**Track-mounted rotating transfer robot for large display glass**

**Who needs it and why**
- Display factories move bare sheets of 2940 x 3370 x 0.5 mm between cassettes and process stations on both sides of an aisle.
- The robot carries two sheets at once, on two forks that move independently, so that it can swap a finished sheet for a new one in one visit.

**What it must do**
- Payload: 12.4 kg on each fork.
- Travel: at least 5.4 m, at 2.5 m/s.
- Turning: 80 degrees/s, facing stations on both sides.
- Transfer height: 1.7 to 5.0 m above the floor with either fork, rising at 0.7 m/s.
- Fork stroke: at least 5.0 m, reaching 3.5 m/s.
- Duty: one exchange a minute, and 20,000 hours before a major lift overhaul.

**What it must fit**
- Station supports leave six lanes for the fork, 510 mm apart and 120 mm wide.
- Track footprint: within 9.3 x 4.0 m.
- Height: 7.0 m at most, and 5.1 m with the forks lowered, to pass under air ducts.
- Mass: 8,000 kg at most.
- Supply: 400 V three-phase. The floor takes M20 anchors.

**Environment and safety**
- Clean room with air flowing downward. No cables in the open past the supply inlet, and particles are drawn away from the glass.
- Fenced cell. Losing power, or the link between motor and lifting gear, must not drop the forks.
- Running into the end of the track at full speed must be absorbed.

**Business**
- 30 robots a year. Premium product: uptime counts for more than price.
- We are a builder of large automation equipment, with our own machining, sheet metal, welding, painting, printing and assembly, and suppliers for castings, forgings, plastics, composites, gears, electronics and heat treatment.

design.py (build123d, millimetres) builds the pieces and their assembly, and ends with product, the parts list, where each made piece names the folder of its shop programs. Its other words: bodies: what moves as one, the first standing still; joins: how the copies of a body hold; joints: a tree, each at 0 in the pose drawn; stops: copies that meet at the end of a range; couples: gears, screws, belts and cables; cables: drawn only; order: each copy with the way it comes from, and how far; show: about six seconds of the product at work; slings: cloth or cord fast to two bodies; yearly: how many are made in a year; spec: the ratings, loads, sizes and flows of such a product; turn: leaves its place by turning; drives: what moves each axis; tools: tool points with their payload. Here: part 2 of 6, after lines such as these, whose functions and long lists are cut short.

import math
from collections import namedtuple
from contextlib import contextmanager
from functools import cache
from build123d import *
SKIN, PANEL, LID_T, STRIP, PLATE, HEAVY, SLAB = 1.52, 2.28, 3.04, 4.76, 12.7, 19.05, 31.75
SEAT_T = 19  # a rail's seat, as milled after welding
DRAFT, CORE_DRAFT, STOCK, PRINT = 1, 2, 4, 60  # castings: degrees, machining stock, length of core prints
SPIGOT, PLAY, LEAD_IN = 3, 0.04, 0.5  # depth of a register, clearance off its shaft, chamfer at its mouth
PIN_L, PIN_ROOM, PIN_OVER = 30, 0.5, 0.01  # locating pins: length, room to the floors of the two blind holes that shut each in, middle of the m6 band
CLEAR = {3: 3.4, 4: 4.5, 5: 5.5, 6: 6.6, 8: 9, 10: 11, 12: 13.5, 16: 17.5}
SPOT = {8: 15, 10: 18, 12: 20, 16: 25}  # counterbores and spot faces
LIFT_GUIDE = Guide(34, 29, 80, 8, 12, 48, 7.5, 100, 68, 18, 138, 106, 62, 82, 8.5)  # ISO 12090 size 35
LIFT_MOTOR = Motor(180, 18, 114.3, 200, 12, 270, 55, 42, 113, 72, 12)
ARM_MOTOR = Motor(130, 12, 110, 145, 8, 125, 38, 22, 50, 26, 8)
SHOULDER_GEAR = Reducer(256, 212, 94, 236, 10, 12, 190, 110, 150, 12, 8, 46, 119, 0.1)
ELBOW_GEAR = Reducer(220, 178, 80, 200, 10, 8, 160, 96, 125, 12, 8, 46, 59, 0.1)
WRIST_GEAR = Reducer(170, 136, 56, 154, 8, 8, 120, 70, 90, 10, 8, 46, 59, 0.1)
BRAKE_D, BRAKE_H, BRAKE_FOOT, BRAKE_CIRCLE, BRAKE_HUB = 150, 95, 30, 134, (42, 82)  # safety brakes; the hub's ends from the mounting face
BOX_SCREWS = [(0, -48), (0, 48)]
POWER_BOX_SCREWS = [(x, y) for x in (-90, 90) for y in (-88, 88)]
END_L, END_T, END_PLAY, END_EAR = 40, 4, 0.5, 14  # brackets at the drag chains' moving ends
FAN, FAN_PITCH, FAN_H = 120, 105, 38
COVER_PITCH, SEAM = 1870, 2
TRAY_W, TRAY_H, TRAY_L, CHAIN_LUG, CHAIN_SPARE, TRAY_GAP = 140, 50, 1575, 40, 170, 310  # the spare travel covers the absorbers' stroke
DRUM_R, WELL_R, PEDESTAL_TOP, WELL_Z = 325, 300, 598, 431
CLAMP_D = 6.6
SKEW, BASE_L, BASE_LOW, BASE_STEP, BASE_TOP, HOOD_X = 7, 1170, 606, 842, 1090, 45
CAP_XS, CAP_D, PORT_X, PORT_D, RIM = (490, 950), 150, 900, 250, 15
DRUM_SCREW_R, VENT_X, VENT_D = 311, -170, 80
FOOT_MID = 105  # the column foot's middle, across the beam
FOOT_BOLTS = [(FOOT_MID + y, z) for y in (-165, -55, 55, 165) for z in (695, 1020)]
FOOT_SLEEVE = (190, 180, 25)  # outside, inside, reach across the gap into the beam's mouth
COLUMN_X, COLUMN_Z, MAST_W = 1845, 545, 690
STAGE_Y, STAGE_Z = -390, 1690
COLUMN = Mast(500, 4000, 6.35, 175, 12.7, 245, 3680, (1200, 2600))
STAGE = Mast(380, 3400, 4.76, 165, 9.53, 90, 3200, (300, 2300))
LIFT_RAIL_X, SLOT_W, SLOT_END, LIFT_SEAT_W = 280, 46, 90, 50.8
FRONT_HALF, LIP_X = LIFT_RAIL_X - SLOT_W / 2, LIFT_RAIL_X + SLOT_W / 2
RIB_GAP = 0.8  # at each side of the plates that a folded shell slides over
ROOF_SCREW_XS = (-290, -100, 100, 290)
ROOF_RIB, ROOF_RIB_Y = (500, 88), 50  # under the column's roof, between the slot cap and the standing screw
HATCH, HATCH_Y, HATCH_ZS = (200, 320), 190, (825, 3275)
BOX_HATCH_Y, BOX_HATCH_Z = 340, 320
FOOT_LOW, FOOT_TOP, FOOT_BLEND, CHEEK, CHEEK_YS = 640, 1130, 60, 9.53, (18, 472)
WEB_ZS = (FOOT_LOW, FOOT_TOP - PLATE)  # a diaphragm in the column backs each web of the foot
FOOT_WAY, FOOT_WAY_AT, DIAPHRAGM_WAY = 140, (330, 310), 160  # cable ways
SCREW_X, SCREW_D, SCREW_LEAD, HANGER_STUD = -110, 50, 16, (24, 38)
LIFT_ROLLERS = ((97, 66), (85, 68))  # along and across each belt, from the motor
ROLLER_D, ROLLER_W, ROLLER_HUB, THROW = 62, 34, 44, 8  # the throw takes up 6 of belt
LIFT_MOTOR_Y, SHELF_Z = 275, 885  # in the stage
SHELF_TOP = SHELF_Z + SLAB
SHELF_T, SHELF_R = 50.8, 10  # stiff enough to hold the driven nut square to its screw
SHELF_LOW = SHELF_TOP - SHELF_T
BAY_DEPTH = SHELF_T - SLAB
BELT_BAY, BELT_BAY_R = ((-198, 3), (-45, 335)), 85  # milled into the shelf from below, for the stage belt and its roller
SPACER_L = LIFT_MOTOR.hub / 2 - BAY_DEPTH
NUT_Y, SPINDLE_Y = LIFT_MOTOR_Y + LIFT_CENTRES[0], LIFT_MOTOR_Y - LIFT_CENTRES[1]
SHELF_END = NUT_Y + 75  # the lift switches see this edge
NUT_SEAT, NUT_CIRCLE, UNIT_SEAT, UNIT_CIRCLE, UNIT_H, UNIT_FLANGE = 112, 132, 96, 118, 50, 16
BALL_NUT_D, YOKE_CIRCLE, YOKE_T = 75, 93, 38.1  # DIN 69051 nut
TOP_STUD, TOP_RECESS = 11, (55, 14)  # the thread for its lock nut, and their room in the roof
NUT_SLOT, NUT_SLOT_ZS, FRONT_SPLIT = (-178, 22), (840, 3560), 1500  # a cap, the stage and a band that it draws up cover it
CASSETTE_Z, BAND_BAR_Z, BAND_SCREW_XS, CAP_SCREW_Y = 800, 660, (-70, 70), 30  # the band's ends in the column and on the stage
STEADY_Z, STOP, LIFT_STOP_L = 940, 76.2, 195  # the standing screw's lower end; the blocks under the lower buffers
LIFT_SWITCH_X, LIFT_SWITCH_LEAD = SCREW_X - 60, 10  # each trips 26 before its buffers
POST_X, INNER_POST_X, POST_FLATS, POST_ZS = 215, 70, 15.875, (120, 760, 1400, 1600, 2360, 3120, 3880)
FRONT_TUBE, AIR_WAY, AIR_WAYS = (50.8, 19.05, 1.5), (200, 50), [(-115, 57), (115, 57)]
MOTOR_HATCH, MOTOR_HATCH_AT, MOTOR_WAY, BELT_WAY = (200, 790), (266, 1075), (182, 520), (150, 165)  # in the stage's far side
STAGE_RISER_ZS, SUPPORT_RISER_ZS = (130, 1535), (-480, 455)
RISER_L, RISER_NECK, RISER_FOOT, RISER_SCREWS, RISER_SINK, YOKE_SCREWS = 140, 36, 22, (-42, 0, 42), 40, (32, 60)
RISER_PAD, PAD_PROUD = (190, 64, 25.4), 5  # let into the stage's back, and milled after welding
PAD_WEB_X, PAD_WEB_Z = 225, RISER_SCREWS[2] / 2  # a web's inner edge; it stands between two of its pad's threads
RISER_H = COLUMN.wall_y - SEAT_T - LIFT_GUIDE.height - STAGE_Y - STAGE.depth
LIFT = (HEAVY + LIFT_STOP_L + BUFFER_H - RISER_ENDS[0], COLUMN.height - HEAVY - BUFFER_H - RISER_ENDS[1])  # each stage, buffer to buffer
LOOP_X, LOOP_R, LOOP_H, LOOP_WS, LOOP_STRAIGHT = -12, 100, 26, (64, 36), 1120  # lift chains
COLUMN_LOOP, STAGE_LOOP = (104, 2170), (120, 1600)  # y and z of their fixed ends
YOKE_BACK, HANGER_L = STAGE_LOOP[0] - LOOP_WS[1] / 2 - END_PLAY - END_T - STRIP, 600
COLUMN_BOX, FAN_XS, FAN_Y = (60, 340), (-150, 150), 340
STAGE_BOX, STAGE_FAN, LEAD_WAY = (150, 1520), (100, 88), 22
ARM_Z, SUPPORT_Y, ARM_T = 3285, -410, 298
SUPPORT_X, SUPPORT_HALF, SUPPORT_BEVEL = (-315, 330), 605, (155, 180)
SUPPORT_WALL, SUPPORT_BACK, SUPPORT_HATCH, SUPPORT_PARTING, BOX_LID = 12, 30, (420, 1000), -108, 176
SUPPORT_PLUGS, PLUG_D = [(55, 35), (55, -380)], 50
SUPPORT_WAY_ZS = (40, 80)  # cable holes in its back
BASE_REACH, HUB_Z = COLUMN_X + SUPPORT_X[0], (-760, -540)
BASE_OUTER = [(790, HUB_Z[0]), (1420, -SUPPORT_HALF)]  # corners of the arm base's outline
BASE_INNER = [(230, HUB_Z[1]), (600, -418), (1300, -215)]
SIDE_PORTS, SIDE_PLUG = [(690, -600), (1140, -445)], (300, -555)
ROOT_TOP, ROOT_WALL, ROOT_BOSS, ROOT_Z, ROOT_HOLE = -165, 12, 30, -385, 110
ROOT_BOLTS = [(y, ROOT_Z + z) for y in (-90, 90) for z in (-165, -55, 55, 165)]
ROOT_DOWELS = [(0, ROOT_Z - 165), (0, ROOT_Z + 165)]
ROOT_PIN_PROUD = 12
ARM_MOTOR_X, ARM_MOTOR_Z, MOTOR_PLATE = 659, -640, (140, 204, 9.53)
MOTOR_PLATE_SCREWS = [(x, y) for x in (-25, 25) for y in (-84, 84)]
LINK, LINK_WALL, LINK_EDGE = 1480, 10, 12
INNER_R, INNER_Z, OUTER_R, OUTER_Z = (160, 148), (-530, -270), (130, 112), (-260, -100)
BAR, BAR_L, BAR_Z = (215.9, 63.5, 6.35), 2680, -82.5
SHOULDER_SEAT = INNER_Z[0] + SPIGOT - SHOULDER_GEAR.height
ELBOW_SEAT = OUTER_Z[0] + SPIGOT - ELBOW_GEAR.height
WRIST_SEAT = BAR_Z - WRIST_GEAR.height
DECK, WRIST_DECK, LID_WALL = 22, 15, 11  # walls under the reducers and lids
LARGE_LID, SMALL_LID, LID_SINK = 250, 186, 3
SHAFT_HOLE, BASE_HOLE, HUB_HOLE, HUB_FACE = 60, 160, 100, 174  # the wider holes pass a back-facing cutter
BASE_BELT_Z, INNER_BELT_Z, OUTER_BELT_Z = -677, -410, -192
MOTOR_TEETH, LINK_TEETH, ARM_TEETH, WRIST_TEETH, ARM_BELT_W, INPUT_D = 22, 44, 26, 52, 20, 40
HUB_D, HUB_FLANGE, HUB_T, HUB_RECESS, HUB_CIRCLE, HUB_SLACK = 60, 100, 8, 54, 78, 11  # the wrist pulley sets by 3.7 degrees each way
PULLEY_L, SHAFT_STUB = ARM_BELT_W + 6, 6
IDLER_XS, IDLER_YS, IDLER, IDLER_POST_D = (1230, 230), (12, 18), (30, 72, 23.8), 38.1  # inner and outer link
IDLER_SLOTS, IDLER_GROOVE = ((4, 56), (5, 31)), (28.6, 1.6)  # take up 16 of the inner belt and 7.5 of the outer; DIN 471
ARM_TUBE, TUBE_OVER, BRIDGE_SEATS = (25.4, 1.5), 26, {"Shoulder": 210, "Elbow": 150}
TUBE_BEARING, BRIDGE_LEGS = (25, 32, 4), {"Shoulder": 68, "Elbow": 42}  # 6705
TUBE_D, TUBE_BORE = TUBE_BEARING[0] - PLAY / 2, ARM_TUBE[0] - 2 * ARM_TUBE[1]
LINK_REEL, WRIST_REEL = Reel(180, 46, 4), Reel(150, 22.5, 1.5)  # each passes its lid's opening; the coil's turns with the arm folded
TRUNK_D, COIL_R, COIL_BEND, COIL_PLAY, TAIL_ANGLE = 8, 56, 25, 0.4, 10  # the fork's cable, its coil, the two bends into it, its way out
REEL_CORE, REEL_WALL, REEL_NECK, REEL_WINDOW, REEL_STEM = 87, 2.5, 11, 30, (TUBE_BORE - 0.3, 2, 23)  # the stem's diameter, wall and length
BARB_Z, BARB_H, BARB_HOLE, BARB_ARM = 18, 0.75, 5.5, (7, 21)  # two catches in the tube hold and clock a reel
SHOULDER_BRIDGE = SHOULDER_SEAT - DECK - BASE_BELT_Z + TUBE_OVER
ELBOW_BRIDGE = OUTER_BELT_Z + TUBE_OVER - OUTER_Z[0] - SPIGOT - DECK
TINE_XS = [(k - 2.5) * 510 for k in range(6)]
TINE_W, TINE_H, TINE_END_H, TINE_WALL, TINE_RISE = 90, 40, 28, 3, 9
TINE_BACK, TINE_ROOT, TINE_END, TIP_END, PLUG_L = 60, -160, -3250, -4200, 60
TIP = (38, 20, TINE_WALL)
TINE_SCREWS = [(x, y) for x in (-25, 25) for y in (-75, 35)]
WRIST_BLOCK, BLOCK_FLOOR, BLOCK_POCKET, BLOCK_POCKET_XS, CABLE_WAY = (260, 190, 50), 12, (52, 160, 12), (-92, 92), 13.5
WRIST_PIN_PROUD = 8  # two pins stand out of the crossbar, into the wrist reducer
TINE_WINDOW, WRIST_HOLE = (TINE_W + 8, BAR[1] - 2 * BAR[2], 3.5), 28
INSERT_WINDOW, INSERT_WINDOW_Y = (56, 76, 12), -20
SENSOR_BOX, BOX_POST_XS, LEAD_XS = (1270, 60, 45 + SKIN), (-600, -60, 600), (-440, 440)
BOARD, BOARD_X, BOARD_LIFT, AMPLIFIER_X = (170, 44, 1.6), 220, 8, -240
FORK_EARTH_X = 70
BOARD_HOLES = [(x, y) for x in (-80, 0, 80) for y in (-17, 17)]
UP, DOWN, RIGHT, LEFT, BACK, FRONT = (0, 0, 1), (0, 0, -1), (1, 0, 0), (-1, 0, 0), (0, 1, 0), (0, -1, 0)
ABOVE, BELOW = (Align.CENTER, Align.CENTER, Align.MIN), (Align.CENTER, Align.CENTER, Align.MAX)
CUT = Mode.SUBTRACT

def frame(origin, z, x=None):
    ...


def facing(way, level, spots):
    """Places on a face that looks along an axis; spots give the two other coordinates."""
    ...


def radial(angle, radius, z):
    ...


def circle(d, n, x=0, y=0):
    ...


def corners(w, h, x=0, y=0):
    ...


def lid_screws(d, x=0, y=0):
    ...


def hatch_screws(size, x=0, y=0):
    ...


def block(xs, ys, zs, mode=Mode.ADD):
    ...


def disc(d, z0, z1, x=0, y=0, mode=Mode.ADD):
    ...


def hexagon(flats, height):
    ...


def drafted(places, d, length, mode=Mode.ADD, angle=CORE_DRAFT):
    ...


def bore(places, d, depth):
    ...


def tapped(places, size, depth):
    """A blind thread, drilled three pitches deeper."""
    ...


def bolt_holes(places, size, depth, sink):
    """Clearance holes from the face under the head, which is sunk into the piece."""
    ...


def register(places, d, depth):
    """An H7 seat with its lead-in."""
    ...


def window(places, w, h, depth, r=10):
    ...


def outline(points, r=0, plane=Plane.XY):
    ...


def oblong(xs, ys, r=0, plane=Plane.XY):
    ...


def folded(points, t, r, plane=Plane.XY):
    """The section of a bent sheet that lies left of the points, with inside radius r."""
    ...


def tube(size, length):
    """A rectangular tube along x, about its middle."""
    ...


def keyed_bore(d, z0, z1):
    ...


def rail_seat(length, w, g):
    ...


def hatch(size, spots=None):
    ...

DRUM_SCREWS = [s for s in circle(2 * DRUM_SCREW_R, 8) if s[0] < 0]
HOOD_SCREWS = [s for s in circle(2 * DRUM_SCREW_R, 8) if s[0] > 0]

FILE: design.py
def make_motor_hood():
    """One sheet covers the drum, rises in front of the turning motor and lies over it."""
    r, x = DRUM_R - 4, HOOD_X - PANEL - 1
    with BuildPart() as hood:
        extrude(folded([(-r - 5, BASE_STEP), (x + PANEL, BASE_STEP), (x + PANEL, BASE_TOP), (r + 65, BASE_TOP)], PANEL, 3, Plane.XZ), r, both=True)
        with BuildSketch():
            with Locations((30, 0)):
                SlotCenterToCenter(60, 2 * r)
        extrude(amount=BASE_TOP + PANEL, mode=Mode.INTERSECT)
        bore(facing(UP, BASE_STEP + PANEL, DRUM_SCREWS) + facing(UP, BASE_TOP + PANEL, HOOD_SCREWS), 6, PANEL)
        bore([Pos(VENT_X, 0, BASE_STEP + PANEL)], VENT_D, PANEL)
    return hood.part


def lid(d, t=LID_T):
    with BuildPart() as cover:
        disc(d, 0, t)
        bore(facing(UP, t, lid_screws(d)), CLEAR[5], t)
    return cover.part


def make_beam_cap():
    return lid(CAP_D)


def make_large_lid():
    return lid(LARGE_LID)


def make_small_lid():
    return lid(SMALL_LID)


# ---- Column and moving stage

MAST_SIDE = COLUMN_X - MAST_W / 2


def flange_x(y):
    """Where the back of the foot's flange lies, at y from the turning axis."""
    return (BASE_L + PLATE + SLAB - y * math.sin(math.radians(SKEW))) / math.cos(math.radians(SKEW))


def make_foot_flange():
    with BuildPart() as flange:
        extrude(oblong((FOOT_MID - 250, FOOT_MID + 250), (FOOT_LOW - 14, FOOT_TOP + 10), 16), SLAB)
        disc(FOOT_SLEEVE[0] + 0.1, 0, SLAB, FOOT_MID, BASE_STEP, CUT)
        bore(facing(UP, SLAB, FOOT_BOLTS), 16, SLAB)
    return flange.part


def make_foot_sleeve():
    """Takes the cables across the gap between beam and foot."""
    d, hole, reach = FOOT_SLEEVE
    with BuildPart() as sleeve:
        disc(d, -reach, SLAB - 5)
        disc(hole, -reach, SLAB - 5, mode=CUT)
    return sleeve.part


def make_foot_seat():
    with BuildPart() as bar:
        Box(420, 63.5, PLATE, align=ABOVE)
        bore(facing(UP, PLATE, [(y - FOOT_MID, 0) for y, _ in FOOT_BOLTS[::2]]), CLEAR[16], PLATE)
        disc(12.03, 0, PLATE, mode=CUT)
    return bar.part


def foot_cheek(y):
    with BuildPart() as cheek:
        with BuildSketch():
            add(oblong((flange_x(y), MAST_SIDE), (FOOT_LOW, FOOT_TOP + FOOT_BLEND)))
            add(oblong((0, MAST_SIDE - 10), (FOOT_TOP, FOOT_TOP + 3 * FOOT_BLEND), FOOT_BLEND), mode=CUT)
        extrude(amount=CHEEK)
    return cheek.part


def make_front_cheek():
    return foot_cheek(CHEEK_YS[0])


def make_rear_cheek():
    return foot_cheek(CHEEK_YS[1])


def make_middle_cheek():
    """Stands between the webs, in line with the column's rail wall."""
    with BuildPart() as cheek:
        extrude(oblong((flange_x(COLUMN.wall_y), MAST_SIDE), (WEB_ZS[0] + PLATE, WEB_ZS[1])), COLUMN.wall)
    return cheek.part


def make_foot_web():
    y0, y1 = CHEEK_YS[0] + CHEEK, CHEEK_YS[1]
    with BuildPart() as web:
        extrude(outline([(flange_x(y0), y0), (MAST_SIDE, y0), (MAST_SIDE, y1), (flange_x(y1), y1)]), PLATE)
    return web.part


def shell_length(mast):
    return (mast.height - 2 * HEAVY) / 3


def shell(mast, k):
    """The k-th of a mast's three C-shaped courses, from below."""
    x = MAST_W / 2
    section = [(LIP_X, 0), (x, 0), (x, mast.depth), (-x, mast.depth), (-x, 0), (-LIP_X, 0)]
    extrude(folded(section, mast.shell, 8, Plane.XY.offset(HEAVY + k * shell_length(mast))), shell_length(mast))


def hatchway(place, size, t):
    window([place], size[0] - 50, size[1] - 50, t)
    bore([place * Pos(s) for s in hatch_screws(size)], 5, t)


COLUMN_HATCHES = facing(LEFT, -MAST_W / 2, [(HATCH_Y, z) for z in HATCH_ZS]) + facing(RIGHT, MAST_W / 2, [(BOX_HATCH_Y, BOX_HATCH_Z)])
STAGE_RISERS = [(x, z) for x in (-LIFT_RAIL_X, LIFT_RAIL_X) for z in STAGE_RISER_ZS]
BAND_X = sum(NUT_SLOT) / 2
DRIVE_WAY, DRIVE_WAY_AT = (NUT_SLOT[1] - NUT_SLOT[0] + 14, 580), frame((BAND_X, STAGE.depth, SHELF_Z + 85), BACK)
MOTOR_DOOR, MOTOR_DOOR_SCREWS = frame((MAST_W / 2, *MOTOR_HATCH_AT), RIGHT), corners(140, MOTOR_HATCH[1] - 24)


def make_column_lower_shell():
    with BuildPart() as course:
        shell(COLUMN, 0)
        hatchway(COLUMN_HATCHES[0], HATCH, COLUMN.shell)
        hatchway(COLUMN_HATCHES[2], HATCH, COLUMN.shell)
        bore(facing(LEFT, -MAST_W / 2, [FOOT_WAY_AT]), FOOT_WAY, COLUMN.shell)
    return course.part


def make_column_middle_shell():
    with BuildPart() as course:
        shell(COLUMN, 1)
    return course.part


def make_column_upper_shell():
    with BuildPart() as course:
        shell(COLUMN, 2)
        hatchway(COLUMN_HATCHES[1], HATCH, COLUMN.shell)
    return course.part


def stage_shell(k):
    with BuildPart() as course:
        shell(STAGE, k)
        if k < 2:  # shelf, belt and cables pass the back; motor and belts are changed through the side
            window([DRIVE_WAY_AT], *DRIVE_WAY, STAGE.shell)
            for (w, h), z in ((MOTOR_WAY, SHELF_TOP + 3 + MOTOR_WAY[1] / 2), (BELT_WAY, SHELF_Z - 10 - BELT_WAY[1] / 2)):
                window(facing(RIGHT, MAST_W / 2, [(MOTOR_HATCH_AT[0], z)]), w, h, STAGE.shell)
            bore([MOTOR_DOOR * Pos(s) for s in MOTOR_DOOR_SCREWS], 5, STAGE.shell)
            window(facing(BACK, STAGE.depth, STAGE_RISERS), RISER_PAD[1] + 0.2, RISER_PAD[0] + 0.2, STAGE.shell, 16)
            bore(facing(BACK, STAGE.depth, [(BAND_X + x, BAND_BAR_Z) for x in BAND_SCREW_XS]), CLEAR[5], STAGE.shell)
    return course.part


def make_stage_lower_shell():
    return stage_shell(0)


def make_stage_middle_shell():
    return stage_shell(1)


def make_stage_upper_shell():
    return stage_shell(2)


def make_gap_frame():
    """Stands round the opening in the stage's back, and hides the cables that cross to the column. It passes between the cover's screws."""
    w, h = DRIVE_WAY
    with BuildPart() as rim:
        with BuildSketch():
            RectangleRounded(w + 36, h + 20, 10)
            RectangleRounded(w, h, 10, mode=CUT)
        extrude(amount=COLUMN.shell)
    return rim.part


def wall(mast, k):
    """The lower or upper half of the wall that carries the rails, seen from the front."""
    half, length = MAST_W / 2 - mast.shell, mast.height / 2 - HEAVY
    block((-half, half), (HEAVY + k * length, HEAVY + (k + 1) * length), (-mast.wall, 0))


LIFT_SWITCHES = [(LIFT_SWITCH_X, STAGE_Z - COLUMN_Z + z + SLAB / 2 + end - math.copysign(LIFT_SWITCH_LEAD, end)) for z, end in zip((SHELF_LOW, SHELF_Z), LIFT)]
BRAKE_SCREWS = [(BRAKE_CIRCLE / 2 * x, BRAKE_CIRCLE / 2 * y) for x, y in ((1, 0), (0, 1), (-1, 0), (0, -1))]
TOP_BRAKE_SCREWS = circle(BRAKE_CIRCLE, 4)
BRAKE_LEAD_Z, FAN_LEAD_Z = STAGE.height - HEAVY - 60, HEAVY + 28


def anchor_screws(loop, x):
    return [(x + u, loop[1] - CHAIN_LUG / 2) for u in (-32, 32)]


COLUMN_ANCHOR, STAGE_ANCHOR = anchor_screws(COLUMN_LOOP, LOOP_X + 2 * LOOP_R), anchor_screws(STAGE_LOOP, LOOP_X)
STEADY_SCREWS = [(x, HEAVY / 2) for x in (-35, 35)]


def make_column_lower_wall():
    with BuildPart() as plate:
        wall(COLUMN, 0)
        bore(facing(UP, 0, POSTS), 8, COLUMN.wall)
        bore([Pos(LIFT_SWITCHES[0])], 12, COLUMN.wall)
        bore([Pos(COLUMN_BOX[0] + x, COLUMN_BOX[1] + y) for x, y in POWER_BOX_SCREWS], 5, COLUMN.wall)
        bore([Pos(SCREW_X + x, STEADY_Z + z) for x, z in STEADY_SCREWS], CLEAR[8], COLUMN.wall)
        window(facing(UP, 0, AIR_WAYS), *AIR_WAY, COLUMN.wall, 20)  # the fans draw from the screw's side of the wall
    return plate.part


def make_column_upper_wall():
    with BuildPart() as plate:
        wall(COLUMN, 1)
        bore(facing(UP, 0, POSTS), 8, COLUMN.wall)
        bore([Pos(LIFT_SWITCHES[1])], 12, COLUMN.wall)
        bore(facing(UP, 0, COLUMN_ANCHOR), 6, COLUMN.wall)
        window([Pos(LOOP_X + 2 * LOOP_R, COLUMN_LOOP[1] + 100)], 50, 100, COLUMN.wall, 20)
    return plate.part


def make_stage_lower_wall():
    with BuildPart() as plate:
        wall(STAGE, 0)
        bore(facing(UP, 0, STAGE_ANCHOR), 6, STAGE.wall)
        window([Pos(SCREW_X, SHELF_Z - 60)], 230, 210, STAGE.wall)
        bore([Pos(STAGE_BOX[0] + y, STAGE_BOX[1]) for _, y in BOX_SCREWS], 5, STAGE.wall)
        bore([Pos(STAGE_FAN[0], FAN_LEAD_Z)], LEAD_WAY, STAGE.wall)
    return plate.part


def make_stage_upper_wall():
    with BuildPart() as plate:
        wall(STAGE, 1)
        window([Pos(LOOP_X, STAGE_LOOP[1] + 170)], 50, 90, STAGE.wall, 20)
        bore([Pos(SCREW_X, BRAKE_LEAD_Z)], LEAD_WAY, STAGE.wall)
    return plate.part


def roof_screws(mast):
    return [(x, y) for x in ROOF_SCREW_XS for y in (mast.wall_y + 45, mast.depth - 40)]


def rear_room(mast):
    half = MAST_W / 2 - mast.shell - RIB_GAP
    return oblong((-half, half), (mast.wall_y + mast.wall, mast.depth - mast.shell), 12)


def rib(mast):
    with BuildPart() as plate:
        extrude(rear_room(mast), PLATE)
        window([Pos(0, (mast.wall_y + mast.depth) / 2 + 2, PLATE)], 480, mast.depth - mast.wall_y - 135, PLATE, 30)
        bore(facing(UP, PLATE, roof_screws(mast)), 10, PLATE)
    return plate.part


def make_column_rib():
    return rib(COLUMN)


def make_stage_rib():
    return rib(STAGE)


def make_foot_diaphragm():
    with BuildPart() as plate:
        extrude(rear_room(COLUMN), PLATE)
        window([Pos(x, FAN_Y, PLATE) for x in FAN_XS], DIAPHRAGM_WAY, DIAPHRAGM_WAY, PLATE, 40)
    return plate.part


def mast_end(mast):
    extrude(oblong((-MAST_W / 2, MAST_W / 2), (0, mast.depth), 8 + mast.shell), HEAVY)


def fan_seat(x, y):
    disc(FAN - 6, 0, HEAVY, x, y, CUT)
    tapped(facing(UP, HEAVY, corners(FAN_PITCH, FAN_PITCH, x, y)), 4, 10)


def make_column_floor():
    with BuildPart() as plate:
        mast_end(COLUMN)
        for x in FAN_XS:
            fan_seat(x, FAN_Y)
    return plate.part


def make_column_roof():
    with BuildPart() as plate:
        mast_end(COLUMN)
        with BuildSketch():  # two flats keep the standing screw from turning
            with Locations((SCREW_X, STAGE_Y + NUT_Y)):
                Circle(20.25)
                Rectangle(32.4, 50, mode=Mode.INTERSECT)
        extrude(amount=HEAVY, mode=CUT)
        bore(facing(UP, HEAVY, roof_screws(COLUMN)), CLEAR[10], HEAVY)
        tapped(facing(DOWN, 0, [(BAND_X + x, CAP_SCREW_Y) for x in BAND_SCREW_XS]), 5, 11)
        bore(facing(UP, HEAVY, LIFT_BUFFERS), 12, HEAVY)
    return plate.part


def make_roof_rib():
    """Keeps the roof level where the standing screw hangs from it. Its ends run out, to ease the weld there."""
    half, h = ROOF_RIB[0] / 2, ROOF_RIB[1]
    with BuildPart() as plate:
        extrude(outline([(-half, 0), (half, 0), (half, -h / 4), (half - h, -h), (h - half, -h), (-half, -h / 4)], 3), -PLATE)
    return plate.part


LIFT_BUFFERS = [(-LIFT_RAIL_X - 15, 55), (LIFT_RAIL_X + 15, 55)]
FRONT_SCREWS = [(x, HEAVY / 2) for x in (-220, 0, 220)]


def stage_end():
    mast_end(STAGE)
    bore(facing(UP, HEAVY, LIFT_BUFFERS), 12, HEAVY)
    tapped(facing(FRONT, 0, FRONT_SCREWS), 5, 13)


def make_stage_floor():
    with BuildPart() as plate:
        stage_end()
        fan_seat(*STAGE_FAN)
    return plate.part


def make_stage_roof():
    seat = facing(DOWN, 0, [(SCREW_X, SPINDLE_Y)])
    with BuildPart() as plate:
        stage_end()
        register(seat, UNIT_SEAT, SPIGOT + 0.5)
        bore(seat, *TOP_RECESS)
        bore(facing(UP, HEAVY, roof_screws(STAGE)), CLEAR[10], HEAVY)
        bore(facing(UP, HEAVY, [(SCREW_X + x, SPINDLE_Y + y) for x, y in BRAKE_SCREWS]), CLEAR[6], HEAVY)
    return plate.part


def make_column_rail_seat():
    return rail_seat(COLUMN.rail_l / 2, LIFT_SEAT_W, LIFT_GUIDE)


def make_stage_rail_seat():
    return rail_seat(STAGE.rail_l / 2, LIFT_SEAT_W, LIFT_GUIDE)


def make_screw_steady():
    """Keeps the hanging screw from swinging, and comes off to let a new belt past."""
    with BuildPart() as plate:
        extrude(oblong((-60, 60), (-45, COLUMN.wall_y - STAGE_Y - NUT_Y)), HEAVY)
        fillet(plate.edges().filter_by(Axis.Z).group_by(Axis.Y)[0], 30)
        disc(33, 0, HEAVY, mode=CUT)
        tapped(facing(BACK, COLUMN.wall_y - STAGE_Y - NUT_Y, STEADY_SCREWS), 8, 16)
    return plate.part


def make_cover_post():
    with BuildPart() as post:
        hexagon(POST_FLATS, COLUMN.wall_y - STRIP)
        tapped(facing(DOWN, 0, [(0, 0)]), 8, 16)
        tapped([Pos(0, 0, COLUMN.wall_y - STRIP)], 5, 13)
    return post.part


POSTS = [(x, z) for x in (-POST_X, POST_X) for z in POST_ZS] + [(INNER_POST_X, z) for z in POST_ZS if z > COLUMN_LOOP[1]]


def column_front(xs, zs):
    """A part of the column's front: it leaves two slots for the risers and one for the drive shelf."""
    with BuildPart() as panel:
        extrude(oblong(xs, zs, 3), -STRIP)
        extrude(oblong(NUT_SLOT, (NUT_SLOT_ZS[0], 2 * COLUMN.height), 10), -STRIP, mode=CUT)
        bore(facing(UP, 0, POSTS + [(BAND_X + x, CASSETTE_Z) for x in BAND_SCREW_XS]), 6, STRIP)
    return panel.part


def make_column_lower_front():
    return column_front((-FRONT_HALF, FRONT_HALF), (HEAVY + SEAM, FRONT_SPLIT))


def make_column_narrow_front():
    return column_front((-FRONT_HALF, NUT_SLOT[0]), (FRONT_SPLIT + SEAM, COLUMN.height - HEAVY - SEAM))


def make_column_wide_front():
    return column_front((NUT_SLOT[1], FRONT_HALF), (FRONT_SPLIT + SEAM, COLUMN.height - HEAVY - SEAM))


def make_slot_cap():
    """Hangs from the roof, and shuts the top of the slot once the stage has been lowered through it."""
    low = NUT_SLOT_ZS[1] + HEAVY - COLUMN.height
    with BuildPart() as cap:
        extrude(folded([(CAP_SCREW_Y + 15, 0), (0, 0), (0, low)], LID_T, 4, Plane.YZ), (NUT_SLOT[1] - NUT_SLOT[0] - SEAM) / 2, both=True)
        bore(facing(UP, 0, [(x, CAP_SCREW_Y) for x in BAND_SCREW_XS]), CLEAR[5], LID_T)
    return cap.part


def make_stage_front():
    """Half of the cover between the slots. The yoke passes behind it, so two tubes carry it from end to end."""
    with BuildPart() as cover:
        section = folded([(-FRONT_HALF, 18), (-FRONT_HALF, -SKIN), (FRONT_HALF, -SKIN), (FRONT_HALF, 18)], SKIN, 2, Plane.XY.offset(HEAVY + SEAM))
        extrude(section, STAGE.height / 2 - HEAVY - SEAM)
        block((6 - FRONT_HALF, FRONT_HALF - 6), (-SKIN, 0), (0, HEAVY + SEAM))
        bore(facing(FRONT, -SKIN, FRONT_SCREWS), 6, SKIN)
    return cover.part


def make_front_tube():
    with BuildPart() as stiffener:
        tube(FRONT_TUBE, STAGE.height - 2 * (HEAVY + SEAM))
    return stiffener.part


def make_slot_end():
    with BuildPart() as strip:
        block((-LIP_X - 10, LIP_X + 10), (0, SLOT_END), (0, SKIN))
        bore(facing(UP, SKIN, FRONT_SCREWS), CLEAR[5], SKIN)
    return strip.part


def make_column_hatch():
    return hatch(HATCH)


def make_motor_hatch():
    return hatch(MOTOR_HATCH, MOTOR_DOOR_SCREWS)


def make_roller_spacer():
    with BuildPart() as spacer:
        disc(IDLER_POST_D, 0, SPACER_L)
        disc(CLEAR[10], 0, SPACER_L, mode=CUT)
    return spacer.part


ROLLER_SCREWS = [(SCREW_X + v, LIFT_MOTOR_Y + side * (u + THROW)) for (u, v), side in zip(LIFT_ROLLERS, (1, -1))]
SHELF_CLAMP_HOLES = [(x, LIFT_MOTOR_Y + y) for x in (-290, 150) for y in (-60, 60)]
COLUMN_END_SCREWS = [(SLAB / 2, side * (LOOP_WS[0] / 2 + END_EAR - 2)) for side in (-1, 1)]


def shelf_plan():
    """It fills the stage's rear room; one tongue reaches through the rail wall, the other through the column's slot."""
    half, front, rear = MAST_W / 2 - STAGE.shell - RIB_GAP, STAGE.wall_y + STAGE.wall, STAGE.depth - STAGE.shell
    x0, x1, back, tip, lug = NUT_SLOT[0] + 6, NUT_SLOT[1] - 6, STAGE.depth, SPINDLE_Y - 72, STAGE.wall_y - 12
    screw = [(SCREW_X - 75, front), (SCREW_X - 75, tip), (SCREW_X + 75, tip), (SCREW_X + 75, lug), (SCREW_X + 100, lug), (SCREW_X + 100, front)]
    nut = [(x1, rear), (x1, back + 50), (SCREW_X + 80, back + 50), (SCREW_X + 80, SHELF_END), (SCREW_X - 80, SHELF_END), (SCREW_X - 80, back + 50), (x0, back + 22), (x0, rear)]
    return [(-half, front), *screw, (half, front), (half, rear), *nut, (-half, rear)]

def make_drive_shelf():
    """Carries the lift motor, the stage screw's bearing in front of it, and the driven nut inside the column. z = 0 is the roof of the belt's bay."""
    with BuildPart() as shelf:
        extrude(outline(shelf_plan(), SHELF_R, Plane.XY.offset(SLAB)), -SHELF_T)
        extrude(oblong(*BELT_BAY, BELT_BAY_R), -BAY_DEPTH, mode=CUT)
        register([Pos(SCREW_X, LIFT_MOTOR_Y, SLAB)], LIFT_MOTOR.spigot, SLAB)
        register([Pos(SCREW_X, SPINDLE_Y, SLAB)], UNIT_SEAT, SLAB)
        register([Pos(SCREW_X, NUT_Y, SLAB)], NUT_SEAT, SHELF_T)
        tapped(facing(UP, SLAB, circle(LIFT_MOTOR.circle, 4, SCREW_X, LIFT_MOTOR_Y)), LIFT_MOTOR.screw, SLAB)
        bore(facing(UP, SLAB, circle(UNIT_CIRCLE, 4, SCREW_X, SPINDLE_Y) + ROLLER_SCREWS[1:]), 10, SLAB)
        tapped(facing(DOWN, -BAY_DEPTH, circle(NUT_CIRCLE, 4, SCREW_X, NUT_Y) + ROLLER_SCREWS[:1]), 10, 22)
        bore(facing(UP, SLAB, SHELF_CLAMP_HOLES), CLAMP_D, SHELF_T)
        tapped(facing(UP, SLAB, [(SCREW_X + x, NUT_Y + y) for x, y in BRAKE_SCREWS]), 6, 18)
        tapped(facing(RIGHT, SCREW_X + 80, [(COLUMN_LOOP[0] - STAGE_Y + y, z) for z, y in COLUMN_END_SCREWS]), 6, 12)
        disc(2 * LEAD_WAY, -BAY_DEPTH, SLAB, STAGE_FAN[0], LIFT_MOTOR_Y, CUT)
    return shelf.part


def make_pad_web():
    """Takes a riser pad in its notch and ties it to rail wall and shell, so that the pad doesn't rock in the thin back."""
    _, w, t = RISER_PAD
    with BuildPart() as web:
        with BuildSketch():
            add(rear_room(STAGE))
            add(oblong((-MAST_W, PAD_WEB_X), (0, STAGE.depth)), mode=CUT)
            with Locations((LIFT_RAIL_X, STAGE.depth + PAD_PROUD - t / 2)):
                Rectangle(w + 2 * RIB_GAP, t, mode=CUT)
        extrude(amount=PLATE / 2, both=True)
    return web.part


def make_riser_pad():
    """z = 0 is the riser's seat, with an edge beside it."""
    length, w, t = RISER_PAD
    with BuildPart() as pad:
        extrude(oblong((-length / 2, length / 2), (-w / 2, w / 2), 16, Plane.XY.offset(PAD_PROUD)), -t)
        block((-length, length), (-RISER_NECK / 2, w), (0, PAD_PROUD), CUT)
        bore([Pos(x, 0, 0) for x in RISER_SCREWS], 12, t)
    return pad.part


def make_riser():
    """Stands on a guide block and reaches out through a slot of the mast."""
    g = LIFT_GUIDE
    with BuildPart() as riser:
        Box(RISER_L, g.width, RISER_FOOT, align=ABOVE)
        Box(RISER_L, RISER_NECK, RISER_H, align=ABOVE)
        bore(facing(DOWN, 0, corners(g.along, g.across)), 8, RISER_FOOT)
        bolt_holes(facing(DOWN, RISER_SINK, [(x, 0) for x in RISER_SCREWS]), 12, RISER_H, RISER_SINK)
        tapped(facing(LEFT, -RISER_L / 2, [(0, z) for z in YOKE_SCREWS]), 6, 12)
    return riser.part


BLOCK_FACE_Y = STAGE.wall_y - SEAT_T - LIFT_GUIDE.height
HANGER_SCREWS = [(LOOP_X + 2 * LOOP_R + x, YOKE_T / 2) for x in (-28, 28)]
STAGE_END_SCREWS = [(x, LOOP_H / 2 + END_EAR) for x in (10, 30)]
COLUMN_LOOP_END, STAGE_LOOP_END = STAGE_Z - COLUMN_Z + SHELF_TOP, ARM_Z - STAGE_Z - 155
YOKE_Z = ARM_Z - STAGE_Z + SUPPORT_RISER_ZS[1] - RISER_L / 2 - YOKE_T
YOKE_HOLES = [(x, BLOCK_FACE_Y - z) for x in (-LIFT_RAIL_X, LIFT_RAIL_X) for z in YOKE_SCREWS]
NUT_SCREWS = [(y, x) for x, y in circle(YOKE_CIRCLE, 6)]


def make_nut_yoke():
    """The upper risers stand on it. The ball nut finds its own place in the wide holes before it is screwed tight."""
    end, y0, y1, y2 = LIFT_RAIL_X + RISER_NECK / 2, FRONT_TUBE[1] + 7, YOKE_BACK, SPINDLE_Y + 62
    with BuildPart() as yoke:
        extrude(outline([(-end, y0), (end, y0), (end, y1), (SCREW_X + 75, y1), (SCREW_X + 55, y2), (SCREW_X - 55, y2), (SCREW_X - 110, y1), (-end, y1)], 10), YOKE_T)
        disc(BALL_NUT_D + 3, 0, YOKE_T, SCREW_X, SPINDLE_Y, CUT)
        bore(facing(DOWN, 0, [(SCREW_X + x, SPINDLE_Y + y) for x, y in NUT_SCREWS]), 12.5, YOKE_T)
        bore(facing(DOWN, 0, YOKE_HOLES), CLEAR[6], YOKE_T)
        tapped(facing(BACK, YOKE_BACK, HANGER_SCREWS), 6, 14)
    return yoke.part


def make_chain_hanger():
    x = LOOP_X + 2 * LOOP_R
    with BuildPart() as hanger:
        extrude(oblong((x - 40, x + 40), (YOKE_T - HANGER_L, YOKE_T), 5), STRIP)
        bore(facing(UP, STRIP, HANGER_SCREWS + [(x + v, STAGE_LOOP_END - YOKE_Z - u) for u, v in STAGE_END_SCREWS]), CLEAR[6], STRIP)
    return hanger.part


def make_shaft_washer():
    with BuildPart() as washer:
        disc(52, 0, STRIP)
        disc(CLEAR[12], 0, STRIP, mode=CUT)
    return washer.part


# ---- Arm support and arms

SUPPORT_RISERS = [(x, z) for x in (-LIFT_RAIL_X, LIFT_RAIL_X) for z in SUPPORT_RISER_ZS]
BOX_PORT = frame((0, SUPPORT_PARTING, LID_SINK - SUPPORT_HALF), DOWN)


def support_plan(x0, x1, front, back, inset=0):
    u, v = SUPPORT_BEVEL
    return [(x0, front), (x1 - u + inset, front), (x1, front + v - inset), (x1, back), (x0, back)]


@cache
def arm_support_body():
    x0, x1 = SUPPORT_X[0] - STOCK - 2, SUPPORT_X[1]
    with BuildPart() as body:
        parting = oblong((x0, x1), (-SUPPORT_HALF - 2, SUPPORT_HALF + 2), 14, Plane.XZ.offset(-SUPPORT_PARTING))
        extrude(parting, ARM_T + SUPPORT_PARTING, taper=DRAFT)
        extrude(parting, SUPPORT_PARTING - STOCK, taper=DRAFT)
        extrude(outline(support_plan(x0 - 50, x1 + 0.5, -ARM_T, 50), 25), 2 * SUPPORT_HALF, both=True, mode=Mode.INTERSECT)
    return body.part


@cache
def arm_support_core():
    plan = support_plan(SUPPORT_X[0] + SUPPORT_BACK, SUPPORT_X[1] - SUPPORT_WALL - 2, SUPPORT_WALL - ARM_T, -SUPPORT_BACK, 7)
    w, h = SUPPORT_HATCH[0] / 2 - 25, SUPPORT_HATCH[1] / 2 - 25
    with BuildPart() as core:
        extrude(outline(plan), SUPPORT_HALF - SUPPORT_WALL - 2, both=True)
        fillet(core.edges(), 10)
        for x, z in SUPPORT_RISERS:  # bosses for the risers' threads
            extrude(oblong((x - 24, x + 24), (z - 62, z + 62), 16, Plane.XZ), SUPPORT_BACK + 8, mode=CUT)
        opening = oblong((-w, w), (-h, h), 40, Plane.XZ.offset(-STOCK))
        extrude(opening, SUPPORT_BACK + STOCK)
        extrude(opening, -PRINT, taper=CORE_DRAFT)
        drafted(facing(FRONT, SUPPORT_WALL - ARM_T, SUPPORT_PLUGS), PLUG_D - 6, PRINT)
        drafted([BOX_PORT * Pos(0, 0, -25)], BOX_LID - 2 * RIM, 30)
        drafted([BOX_PORT], BOX_LID + 4, PRINT)
    return core.part


def both_roots(spots):
    return [(y - ARM_T / 2, side * z) for side in (1, -1) for y, z in spots]


def make_arm_support():
    x0 = SUPPORT_X[0]
    with BuildPart() as support:
        add(arm_support_body())
        add(arm_support_core(), mode=CUT)
        split(bisect_by=Plane.XZ)
        split(bisect_by=Plane.YZ.offset(x0))
        bore(facing(FRONT, -ARM_T, SUPPORT_PLUGS), PLUG_D, SUPPORT_WALL)
        bore(facing(LEFT, x0, both_roots(ROOT_BOLTS)), CLEAR[16], SUPPORT_BACK)
        bore(facing(LEFT, x0, both_roots(ROOT_DOWELS)), 12.03, ROOT_PIN_PROUD + PIN_ROOM)
        bore(facing(LEFT, x0, both_roots([(-22, ROOT_Z), (22, ROOT_Z)])), 25, SUPPORT_BACK)
        tapped(facing(BACK, 0, [(x, z + s) for x, z in SUPPORT_RISERS for s in RISER_SCREWS]), 12, 25)
        bore(facing(BACK, 0, [(LIFT_RAIL_X, z) for z in SUPPORT_WAY_ZS]), 25, SUPPORT_BACK)
        tapped(facing(BACK, 0, hatch_screws(SUPPORT_HATCH)), 5, 13)
        bore([BOX_PORT * Pos(s) for s in lid_screws(BOX_LID)], 5, 2 * SUPPORT_WALL)
    return support.part


def make_lead_sleeve():
    """Reaches from the support's back into the stage's slot."""
    with BuildPart() as sleeve:
        disc(24.8, -20, 28)
        disc(21, -20, 28, mode=CUT)
    return sleeve.part


def make_support_hatch():
    return hatch(SUPPORT_HATCH)


def make_box_lid():
    with BuildPart() as cover:
        add(lid(BOX_LID))
        bore(facing(UP, LID_T, BOX_SCREWS), CLEAR[5], LID_T)
    return cover.part


def base_side(end):
    nose = -ARM_T / 2 - 20
    points = [(nose, HUB_Z[0]), *BASE_OUTER, (end, -SUPPORT_HALF), (end, ROOT_TOP), *BASE_INNER[::-1], (nose, HUB_Z[1])]
    with BuildSketch() as side:
        Polygon(*points, align=None)
        fillet([v for v in side.vertices() if nose < v.X < end], 250)
    return side.sketch


def round_nose(r):
    with BuildSketch() as plan:
        with Locations((BASE_REACH, 0)):
            SlotCenterToCenter(2 * BASE_REACH, 2 * r)
    extrude(plan.sketch, 2 * HUB_Z[0], mode=Mode.INTERSECT)


def boss(x, outward, r, z0, z1):
    """Metal left round a joint inside a cored casting; it meets the side walls steeply."""
    disc(2 * (r + 70), z0, z1, x + 70 * outward, mode=CUT)


def lid_print(x, way, level, d, across=RIGHT):
    drafted([frame((x, 0, level - way[2] * (LID_WALL + 2)), way, across)], d - 2 * RIM, LID_WALL + PRINT)


def lid_seat(x, way, level, d):
    bore(facing(way, level + way[2] * 3, [(x, 0)]), d + 1, LID_SINK + 3)
    bore(facing(way, level, lid_screws(d, x)), 5, 2 * LID_WALL)


@cache
def arm_base_body():
    with BuildPart() as body:
        extrude(Plane.XZ * base_side(BASE_REACH + STOCK + 2), ARM_T / 2, both=True, taper=DRAFT)
        round_nose(ARM_T / 2)
    return body.part


@cache
def arm_base_core():
    half, wall = ARM_T / 2 - LINK_WALL, LID_WALL + 1
    with BuildPart() as core:
        with BuildSketch(Plane.XZ):
            offset(base_side(BASE_REACH - ROOT_WALL + wall), -wall)
        extrude(amount=half, both=True)
        fillet(core.edges().group_by(Axis.Y)[0] + core.edges().group_by(Axis.Y)[-1], 6)
        round_nose(half)
        boss(0, -1, ARM_T / 2 - 4, SHOULDER_SEAT - DECK - 2, 0)
        for side, near, far in ((-1, 45, 45), (1, 60, 120)):  # ledges for the motor plate; one spans a side port
            block((ARM_MOTOR_X - near, ARM_MOTOR_X + far), (side * 70, side * half), (ARM_MOTOR_Z - 2, ARM_MOTOR_Z + 18), CUT)
        drafted(facing(LEFT, BASE_REACH, ROOT_BOLTS + ROOT_DOWELS), 36, ROOT_BOSS, CUT)
        for x in (0, ARM_MOTOR_X):
            lid_print(x, DOWN, HUB_Z[0], LARGE_LID, BACK)
        drafted(facing(RIGHT, BASE_REACH - ROOT_WALL - 1, [(0, ROOT_Z)]), ROOT_HOLE, ROOT_WALL + PRINT)
        disc(BASE_HOLE - 2 * STOCK, SHOULDER_SEAT - DECK - 3, SHOULDER_SEAT + SPIGOT)
        disc(SHOULDER_GEAR.d + 12, SHOULDER_SEAT + SPIGOT, HUB_Z[1] + PRINT)
    return core.part


def case_seat(gear, x, way, level, deck):
    """Register, threads and shaft hole for a reducer's case."""
    register(facing(way, level + way[2] * SPIGOT, [(x, 0)]), gear.d, SPIGOT)
    bore(facing(way, level, circle(gear.case_circle, gear.case_n, x)), gear.case_screw, deck + 2)
    bore(facing(way, level, [(x, 0)]), SHAFT_HOLE, deck + 2)


def carrier_seat(gear, x, way, level, hole):
    """Register, spot-faced screw holes and shaft hole for a reducer's carrier."""
    register(facing(way, level + way[2] * SPIGOT, [(x, 0)]), gear.carrier_d, SPIGOT)
    bolt_holes(facing((0, 0, -way[2]), level - way[2] * DECK, circle(gear.circle, gear.n, x)), gear.screw, DECK, 2)
    bore(facing(way, level, [(x, 0)]), hole, DECK + 2)


def bridge_screws(kind):
    return [(15 - BRIDGE_SEATS[kind] / 2, y) for y in (-12, 12)]


def bridge_seat(kind, way, level):
    bore(facing(way, level + way[2] * 2, [(0, 0)]), BRIDGE_SEATS[kind], 2)
    tapped(facing(way, level, bridge_screws(kind)), 5, 12)


def make_arm_base():
    with BuildPart() as base:
        add(arm_base_body())
        add(arm_base_core(), mode=CUT)
        split(bisect_by=Plane.YZ.offset(BASE_REACH), keep=Keep.BOTTOM)
        bore(facing(RIGHT, BASE_REACH, ROOT_BOLTS), 16, ROOT_BOSS)
        bore(facing(RIGHT, BASE_REACH, ROOT_DOWELS), 11.97, PIN_L - ROOT_PIN_PROUD + PIN_ROOM)
        disc(SHOULDER_GEAR.d, SHOULDER_SEAT, SHOULDER_SEAT + SPIGOT, mode=CUT)
        disc(BASE_HOLE, SHOULDER_SEAT - DECK, SHOULDER_SEAT, mode=CUT)
        bore(facing(UP, SHOULDER_SEAT, circle(SHOULDER_GEAR.case_circle, SHOULDER_GEAR.case_n)), SHOULDER_GEAR.case_screw, DECK + 2)
        bridge_seat("Shoulder", DOWN, SHOULDER_SEAT - DECK)
        lid_seat(0, DOWN, HUB_Z[0], LARGE_LID)
        lid_seat(ARM_MOTOR_X, DOWN, HUB_Z[0], LARGE_LID)
        disc(MOTOR_PLATE[1] + 10, ARM_MOTOR_Z - 2, ARM_MOTOR_Z, ARM_MOTOR_X, mode=CUT)
        bore(facing(DOWN, ARM_MOTOR_Z, [(ARM_MOTOR_X + x, y) for x, y in MOTOR_PLATE_SCREWS]), 8, 18)
        for port in facing(BACK, ARM_T / 2, SIDE_PORTS):  # to reach the belt and the motor's plug
            bore([port], CAP_D + 1, LID_SINK)
            bore([port], CAP_D - 2 * RIM, LINK_WALL + 1)
            bore([port * Pos(s) for s in lid_screws(CAP_D)], 5, LINK_WALL)
        bore(facing(BACK, ARM_T / 2, [SIDE_PLUG]), 20, LINK_WALL)
    return base.part


def link_plan(radii, z, inset=0):
    r0, r1 = (r - inset for r in radii)
    s = (r0 - r1) / LINK
    c = math.sqrt(1 - s * s)
    with BuildSketch(Plane.XY.offset(z)) as plan:
        with BuildLine():
            ThreePointArc((r0 * s, r0 * c), (-r0, 0), (r0 * s, -r0 * c))
            Line((r0 * s, -r0 * c), (LINK + r1 * s, -r1 * c))
            ThreePointArc((LINK + r1 * s, -r1 * c), (LINK + r1, 0), (LINK + r1 * s, r1 * c))
            Line((LINK + r1 * s, r1 * c), (r0 * s, r0 * c))
        make_face()
    return plan.sketch


def link_body(radii, zs, gear, seat):
    """A link's outside, parted at half height, with the well for the next reducer."""
    with BuildPart() as body:
        extrude(link_plan(radii, sum(zs) / 2), (zs[1] - zs[0]) / 2, both=True, taper=DRAFT)
        fillet(body.edges().group_by(Axis.Z)[0] + body.edges().group_by(Axis.Z)[-1], LINK_EDGE)
        drafted(facing(DOWN, zs[1], [(LINK, 0)]), gear.d + 16, zs[1] - seat - SPIGOT, CUT)
    return body.part


def link_core(radii, zs, gear, seat, deck, lid_d, idler_x, hole):
    low, high = zs
    with BuildPart() as core:
        extrude(link_plan(radii, low + LID_WALL, LINK_WALL), high - low - 2 * LID_WALL)
        fillet(core.edges().group_by(Axis.Z)[0] + core.edges().group_by(Axis.Z)[-1], 6)
        boss(0, -1, 118, low, low + SPIGOT + DECK + 2)
        boss(LINK, 1, gear.d / 2 + 18, seat - deck - 2, high)
        lid_print(0, UP, high, lid_d)
        lid_print(idler_x, UP, high, SMALL_LID)
        lid_print(LINK, DOWN, low, lid_d)
        drafted(facing(DOWN, low + SPIGOT + DECK + 3, [(0, 0)]), hole - 2 * STOCK, DECK + PRINT)
    return core.part


@cache
def inner_link_body():
    return link_body(INNER_R, INNER_Z, ELBOW_GEAR, ELBOW_SEAT)


@cache
def inner_link_core():
    return link_core(INNER_R, INNER_Z, ELBOW_GEAR, ELBOW_SEAT, DECK, LARGE_LID, IDLER_XS[0], HUB_HOLE)


def make_inner_link():
    low, high = INNER_Z
    with BuildPart() as link:
        add(inner_link_body())
        add(inner_link_core(), mode=CUT)
        carrier_seat(SHOULDER_GEAR, 0, DOWN, low + SPIGOT, HUB_HOLE)
        disc(HUB_FACE, low + SPIGOT + DECK, low + SPIGOT + DECK + 2, mode=CUT)
        carrier_seat(ELBOW_GEAR, LINK, UP, ELBOW_SEAT, SHAFT_HOLE)
        lid_seat(0, UP, high, LARGE_LID)
        lid_seat(IDLER_XS[0], UP, high, SMALL_LID)
        lid_seat(LINK, DOWN, low, LARGE_LID)
    return link.part


@cache
def outer_link_body():
    return link_body(OUTER_R, OUTER_Z, WRIST_GEAR, WRIST_SEAT)


@cache
def outer_link_core():
    return link_core(OUTER_R, OUTER_Z, WRIST_GEAR, WRIST_SEAT, WRIST_DECK, SMALL_LID, IDLER_XS[1], SHAFT_HOLE)


def make_outer_link():
    low, high = OUTER_Z
    with BuildPart() as link:
        add(outer_link_body())
        add(outer_link_core(), mode=CUT)
        case_seat(ELBOW_GEAR, 0, DOWN, low + SPIGOT, DECK)
        case_seat(WRIST_GEAR, LINK, UP, WRIST_SEAT, WRIST_DECK)
        bridge_seat("Elbow", UP, low + SPIGOT + DECK)
        lid_seat(0, UP, high, SMALL_LID)
        lid_seat(IDLER_XS[1], UP, high, SMALL_LID)
        lid_seat(LINK, DOWN, low, SMALL_LID)
    return link.part


def idler_lid(slot):
    with BuildPart() as cover:
        add(lid(SMALL_LID, STRIP))
        with BuildSketch():  # the roller's post slides here to tension the belt
            with Locations((0, sum(slot) / 2)):
                SlotCenterToCenter(slot[1] - slot[0], CLEAR[10], rotation=90)
        extrude(amount=STRIP, mode=CUT)
    return cover.part


def make_inner_idler_lid():
    return idler_lid(IDLER_SLOTS[0])


def make_outer_idler_lid():
    return idler_lid(IDLER_SLOTS[1])


INNER_POST, OUTER_POST = (top - LID_SINK - belt - IDLER[2] / 2 for top, belt in ((INNER_Z[1], INNER_BELT_Z), (OUTER_Z[1], OUTER_BELT_Z)))


def idler_post(length):
    d, end = IDLER[0], length + IDLER[2]
    with BuildPart() as post:
        disc(IDLER_POST_D, 0, length)
        disc(d - 0.01, length, end + 6)
        chamfer(post.edges().group_by(Axis.Z)[-1], LEAD_IN)
        disc(d, end, end + IDLER_GROOVE[1], mode=CUT)
        disc(IDLER_GROOVE[0], end, end + IDLER_GROOVE[1])
        tapped(facing(DOWN, 0, [(0, 0)]), 10, 20)
    return post.part


def make_inner_idler_post():
    return idler_post(INNER_POST)


def make_outer_idler_post():
    return idler_post(OUTER_POST)


def make_motor_plate():
    w, d, t = MOTOR_PLATE
    with BuildPart() as plate:
        with BuildSketch():
            Circle(d / 2)
            Rectangle(w, d, mode=Mode.INTERSECT)
            Circle(ARM_MOTOR.spigot / 2 + 0.15, mode=CUT)
            with Locations(*MOTOR_PLATE_SCREWS):  # slots tension the belt
                SlotCenterToCenter(8, 9.6, mode=CUT)
        extrude(amount=t)
        bore(facing(UP, t, circle(ARM_MOTOR.circle, 4)), ARM_MOTOR.screw, t)
    return plate.part


HUB_SCREWS = circle(HUB_CIRCLE, 4)


def make_wrist_hub():
    """The pulley turns on it by over half a tooth each way, to square the fork to its stroke, and is then screwed tight."""
    with BuildPart() as hub:
        disc(HUB_D - PLAY, 0, PULLEY_L)
        chamfer(hub.edges().group_by(Axis.Z)[-1], LEAD_IN)
        disc(HUB_FLANGE, -HUB_T, 0)
        disc(HUB_RECESS, -HUB_T, 0, mode=CUT)
        keyed_bore(INPUT_D, 0, PULLEY_L)
        register([Pos(0, 0, PULLEY_L)], INPUT_D, PULLEY_L)
        bore(facing(DOWN, -HUB_T, HUB_SCREWS), HUB_SLACK, HUB_T)
    return hub.part


def tube_bridge(kind, height):
    """Reaches over a pulley and keeps the cable tube from turning; bearings in the spinning shaft centre it."""
    leg = -BRIDGE_LEGS[kind]
    with BuildPart() as bridge:
        extrude(folded([(5 - BRIDGE_SEATS[kind] / 2, 0), (leg, 0), (leg, height - PANEL), (20, height - PANEL)], PANEL, 3, Plane.XZ), 20, both=True)
        disc(TUBE_BEARING[0] + 0.1, 0, height, mode=CUT)
        bore(facing(UP, PANEL, bridge_screws(kind)), CLEAR[5], PANEL)
    return bridge.part


def make_shoulder_bridge():
    return tube_bridge("Shoulder", SHOULDER_BRIDGE)


def make_elbow_bridge():
    return tube_bridge("Elbow", ELBOW_BRIDGE)


TUBE_LENGTHS = {
    "Shoulder": INNER_BELT_Z - BASE_BELT_Z + 2 * TUBE_OVER,
    "Elbow": OUTER_BELT_Z - INNER_BELT_Z + 2 * TUBE_OVER,
    "Wrist": round(BAR_Z + BAR[2] + BLOCK_FLOOR - OUTER_BELT_Z + 20),
}


def cable_tube(kind):
    with BuildPart() as pipe:
        disc(TUBE_D, -TUBE_LENGTHS[kind], 0)
        disc(TUBE_BORE, -TUBE_LENGTHS[kind], 0, mode=CUT)
        bore(facing(RIGHT, TUBE_D / 2, [(0, BARB_Z - TUBE_LENGTHS[kind])]), BARB_HOLE, TUBE_D)
    return pipe.part


def make_shoulder_tube():
    return cable_tube("Shoulder")


def make_elbow_tube():
    return cable_tube("Elbow")


def make_wrist_tube():
    return cable_tube("Wrist")


REEL_FLOOR = REEL_NECK + REEL_WALL
COIL_Z, BEND_Y = REEL_FLOOR + TRUNK_D / 2 + COIL_PLAY, COIL_BEND - COIL_R  # the first turn's level; the centre of the bend into it


def reel(size):
    """Snaps into a tube's free end. The cable comes out of its stem and is pressed into the curved channel; from there it lies
    between the flanges as a loose coil, which opens and closes as the joint turns."""
    (d, wall, length), (arm_w, arm_l) = REEL_STEM, BARB_ARM
    stem, core, rim, ceiling = d / 2, REEL_CORE / 2, size.d / 2, REEL_FLOOR + size.gap
    top = ceiling + REEL_WALL
    outside = [(stem, -length), (stem, 0), (14, 0), (25, REEL_NECK), (rim, REEL_NECK), (rim, REEL_FLOOR), (core, REEL_FLOOR), (core, ceiling), (rim, ceiling), (rim, top)]
    inside = [(core - REEL_WALL, top), (core - REEL_WALL, REEL_FLOOR), (23, REEL_FLOOR), (stem - wall, REEL_FLOOR - 7), (stem - wall, -length)]
    ramp = [(stem - 0.6, -length), (stem + BARB_H, -BARB_Z), (stem + BARB_H, -BARB_Z / 2), (d, -BARB_Z / 2), (d, -length)]
    with BuildPart() as spool:
        revolve(outline(outside + inside, plane=Plane.XZ), Axis.Z)
        fillet(spool.edges().filter_by(GeomType.CIRCLE).group_by(SortBy.RADIUS)[-1], 1)
        disc(REEL_WINDOW, REEL_FLOOR, top, -COIL_BEND, BEND_Y, CUT)  # passes the cable's plug
        with BuildSketch(Plane.XZ.offset(-BEND_Y)) as channel:
            add(oblong((-COIL_BEND - TRUNK_D / 2 - REEL_WALL, 0), (REEL_FLOOR, COIL_Z + REEL_WALL)))
            with Locations((-COIL_BEND, COIL_Z)):
                Circle((TRUNK_D + COIL_PLAY) / 2, mode=CUT)
        revolve(channel.sketch, Axis((0, BEND_Y, 0), UP), 90)
        drafted([radial(a, stem - 0.5, -BARB_Z) for a in (0, 180)], BARB_HOLE + 0.2, 2 * BARB_H, angle=30)
        revolve(outline(ramp, plane=Plane.XZ), Axis.Z, mode=CUT)
        for side in (-1, 1):
            block((-d, d), (side * arm_w / 2, side * (arm_w / 2 + 1)), (-length, arm_l - length), CUT)
    return spool.part


def make_cable_reel():
    return reel(LINK_REEL)


def make_wrist_reel():
    return reel(WRIST_REEL)


# ---- Fork, z from the crossbar's face on the wrist

WRIST_SCREWS = circle(WRIST_GEAR.circle, WRIST_GEAR.n)
WRIST_DOWELS = [(-WRIST_GEAR.circle / 2, 0), (WRIST_GEAR.circle / 2, 0)]
AMPLIFIER_SCREWS = [(-66, 0), (66, 0)]


def crossbar(underside, level):
    """The tines lie on the wall that is lowest in use, which keeps the upper sheet clear of the link over it."""
    w, h, t = BAR
    back = lambda spots: facing(BACK, w / 2, [(x, h / 2 + z) for x, z in spots])
    with BuildPart() as bar:
        with BuildSketch(Plane.YZ):
            with Locations((0, h / 2)):
                Rectangle(w, h)
                Rectangle(w - 2 * t, h - 2 * t, mode=CUT)
        extrude(amount=BAR_L / 2, both=True)
        window(facing(FRONT, -w / 2, [(x, h / 2) for x in TINE_XS]), *TINE_WINDOW[:2], t, TINE_WINDOW[2])
        bore(facing(underside, level, [(x + u, v) for x in TINE_XS for u, v in TINE_SCREWS]), CLEAR[8], t)
        bore(facing(DOWN, 0, WRIST_SCREWS), CLEAR[10], t)
        bore(facing(DOWN, 0, WRIST_DOWELS), CLEAR[8], t)
        disc(WRIST_HOLE, 0, t, mode=CUT)
        bore(facing(UP, h, WRIST_SCREWS), SPOT[10], t)
        bore(back([(x, 0) for x in (0, *LEAD_XS)]), 22, t)
        bore(back([(x, 0) for x in (*BOX_POST_XS, FORK_EARTH_X)]), 5, t)
        bore(back([(BOARD_X + x, y) for x, y in BOARD_HOLES]), 3, t)
        bore(back([(AMPLIFIER_X + x, y) for x, y in AMPLIFIER_SCREWS]), 5, t)
    return bar.part


def make_lower_crossbar():
    return crossbar(DOWN, 0)


def make_upper_crossbar():
    return crossbar(UP, BAR[1])


def make_crossbar_cap():
    w, h, t = BAR
    with BuildPart() as cap:
        extrude(oblong((t + 0.1 - w / 2, w / 2 - t - 0.1), (t + 0.1 - h / 2, h / 2 - t - 0.1), 1), PLATE)
    return cap.part


def make_wrist_bracket():
    w, d, h = WRIST_BLOCK
    with BuildPart() as bracket:
        extrude(oblong((-w / 2, w / 2), (-d / 2, d / 2), 12), h)
        disc(TUBE_BEARING[0] + 0.1, 0, h, mode=CUT)
        block((-CABLE_WAY / 2, CABLE_WAY / 2), (0, d), (BLOCK_FLOOR, h), CUT)  # cable way to the sensor box
        window([Pos(x, 0, h) for x in BLOCK_POCKET_XS], *BLOCK_POCKET[:2], h - BLOCK_FLOOR, BLOCK_POCKET[2])
        bolt_holes(facing(UP, 20, WRIST_SCREWS), 10, 20, h - 20)
        bore(facing(DOWN, 0, WRIST_DOWELS), 7.98, PIN_L - WRIST_PIN_PROUD - BAR[2] + PIN_ROOM)
    return bracket.part


def make_tine_insert():
    half = TINE_W / 2 - TINE_WALL - 0.1
    with BuildPart() as insert:
        extrude(oblong((-half, half), (TINE_ROOT + 10, TINE_BACK), 3), TINE_H - 2 * TINE_WALL - 0.2)
        bore(facing(DOWN, 0, TINE_SCREWS), CLEAR[8], TINE_H)
        bore(facing(BACK, TINE_BACK, [(0, TINE_H / 2 - TINE_WALL - 0.1)]), 11, TINE_BACK - TINE_ROOT)  # for the leads
        window(facing(DOWN, 0, [(0, INSERT_WINDOW_Y)]), *INSERT_WINDOW[:2], TINE_H, INSERT_WINDOW[2])
    return insert.part


def make_tine_clamp():
    with BuildPart() as clamp:
        extrude(oblong((2 - TINE_W / 2, TINE_W / 2 - 2), (-95, TINE_BACK - 5), 6), CHEEK)
        bore(facing(DOWN, 0, TINE_SCREWS), 8, CHEEK)
    return clamp.part


def make_tip_adapter():
    """Plugs the tine's end and carries the thin tip; z is 0 at the middle of the plug."""
    plug, tongue = (TINE_W / 2 - TINE_WALL - 0.1, TINE_END_H / 2 - TINE_WALL - 0.1), (TIP[0] / 2 - TIP[2] - 0.1, TIP[1] - 2 * TIP[2] - 0.2)
    with BuildPart() as adapter:
        block((-plug[0], plug[0]), (0, PLUG_L), (-plug[1], plug[1]))
        block((-tongue[0], tongue[0]), (-PLUG_L - 10, 0), (-plug[1], plug[1]))
        fillet([e for e in adapter.edges().filter_by(Axis.Z) if abs(e.center().Y) < 1 and abs(e.center().X) < TIP[0] / 2], 7)
        block((-plug[0], plug[0]), (-2 * PLUG_L, 0), (-plug[1], plug[1] - tongue[1]), CUT)
    return adapter.part
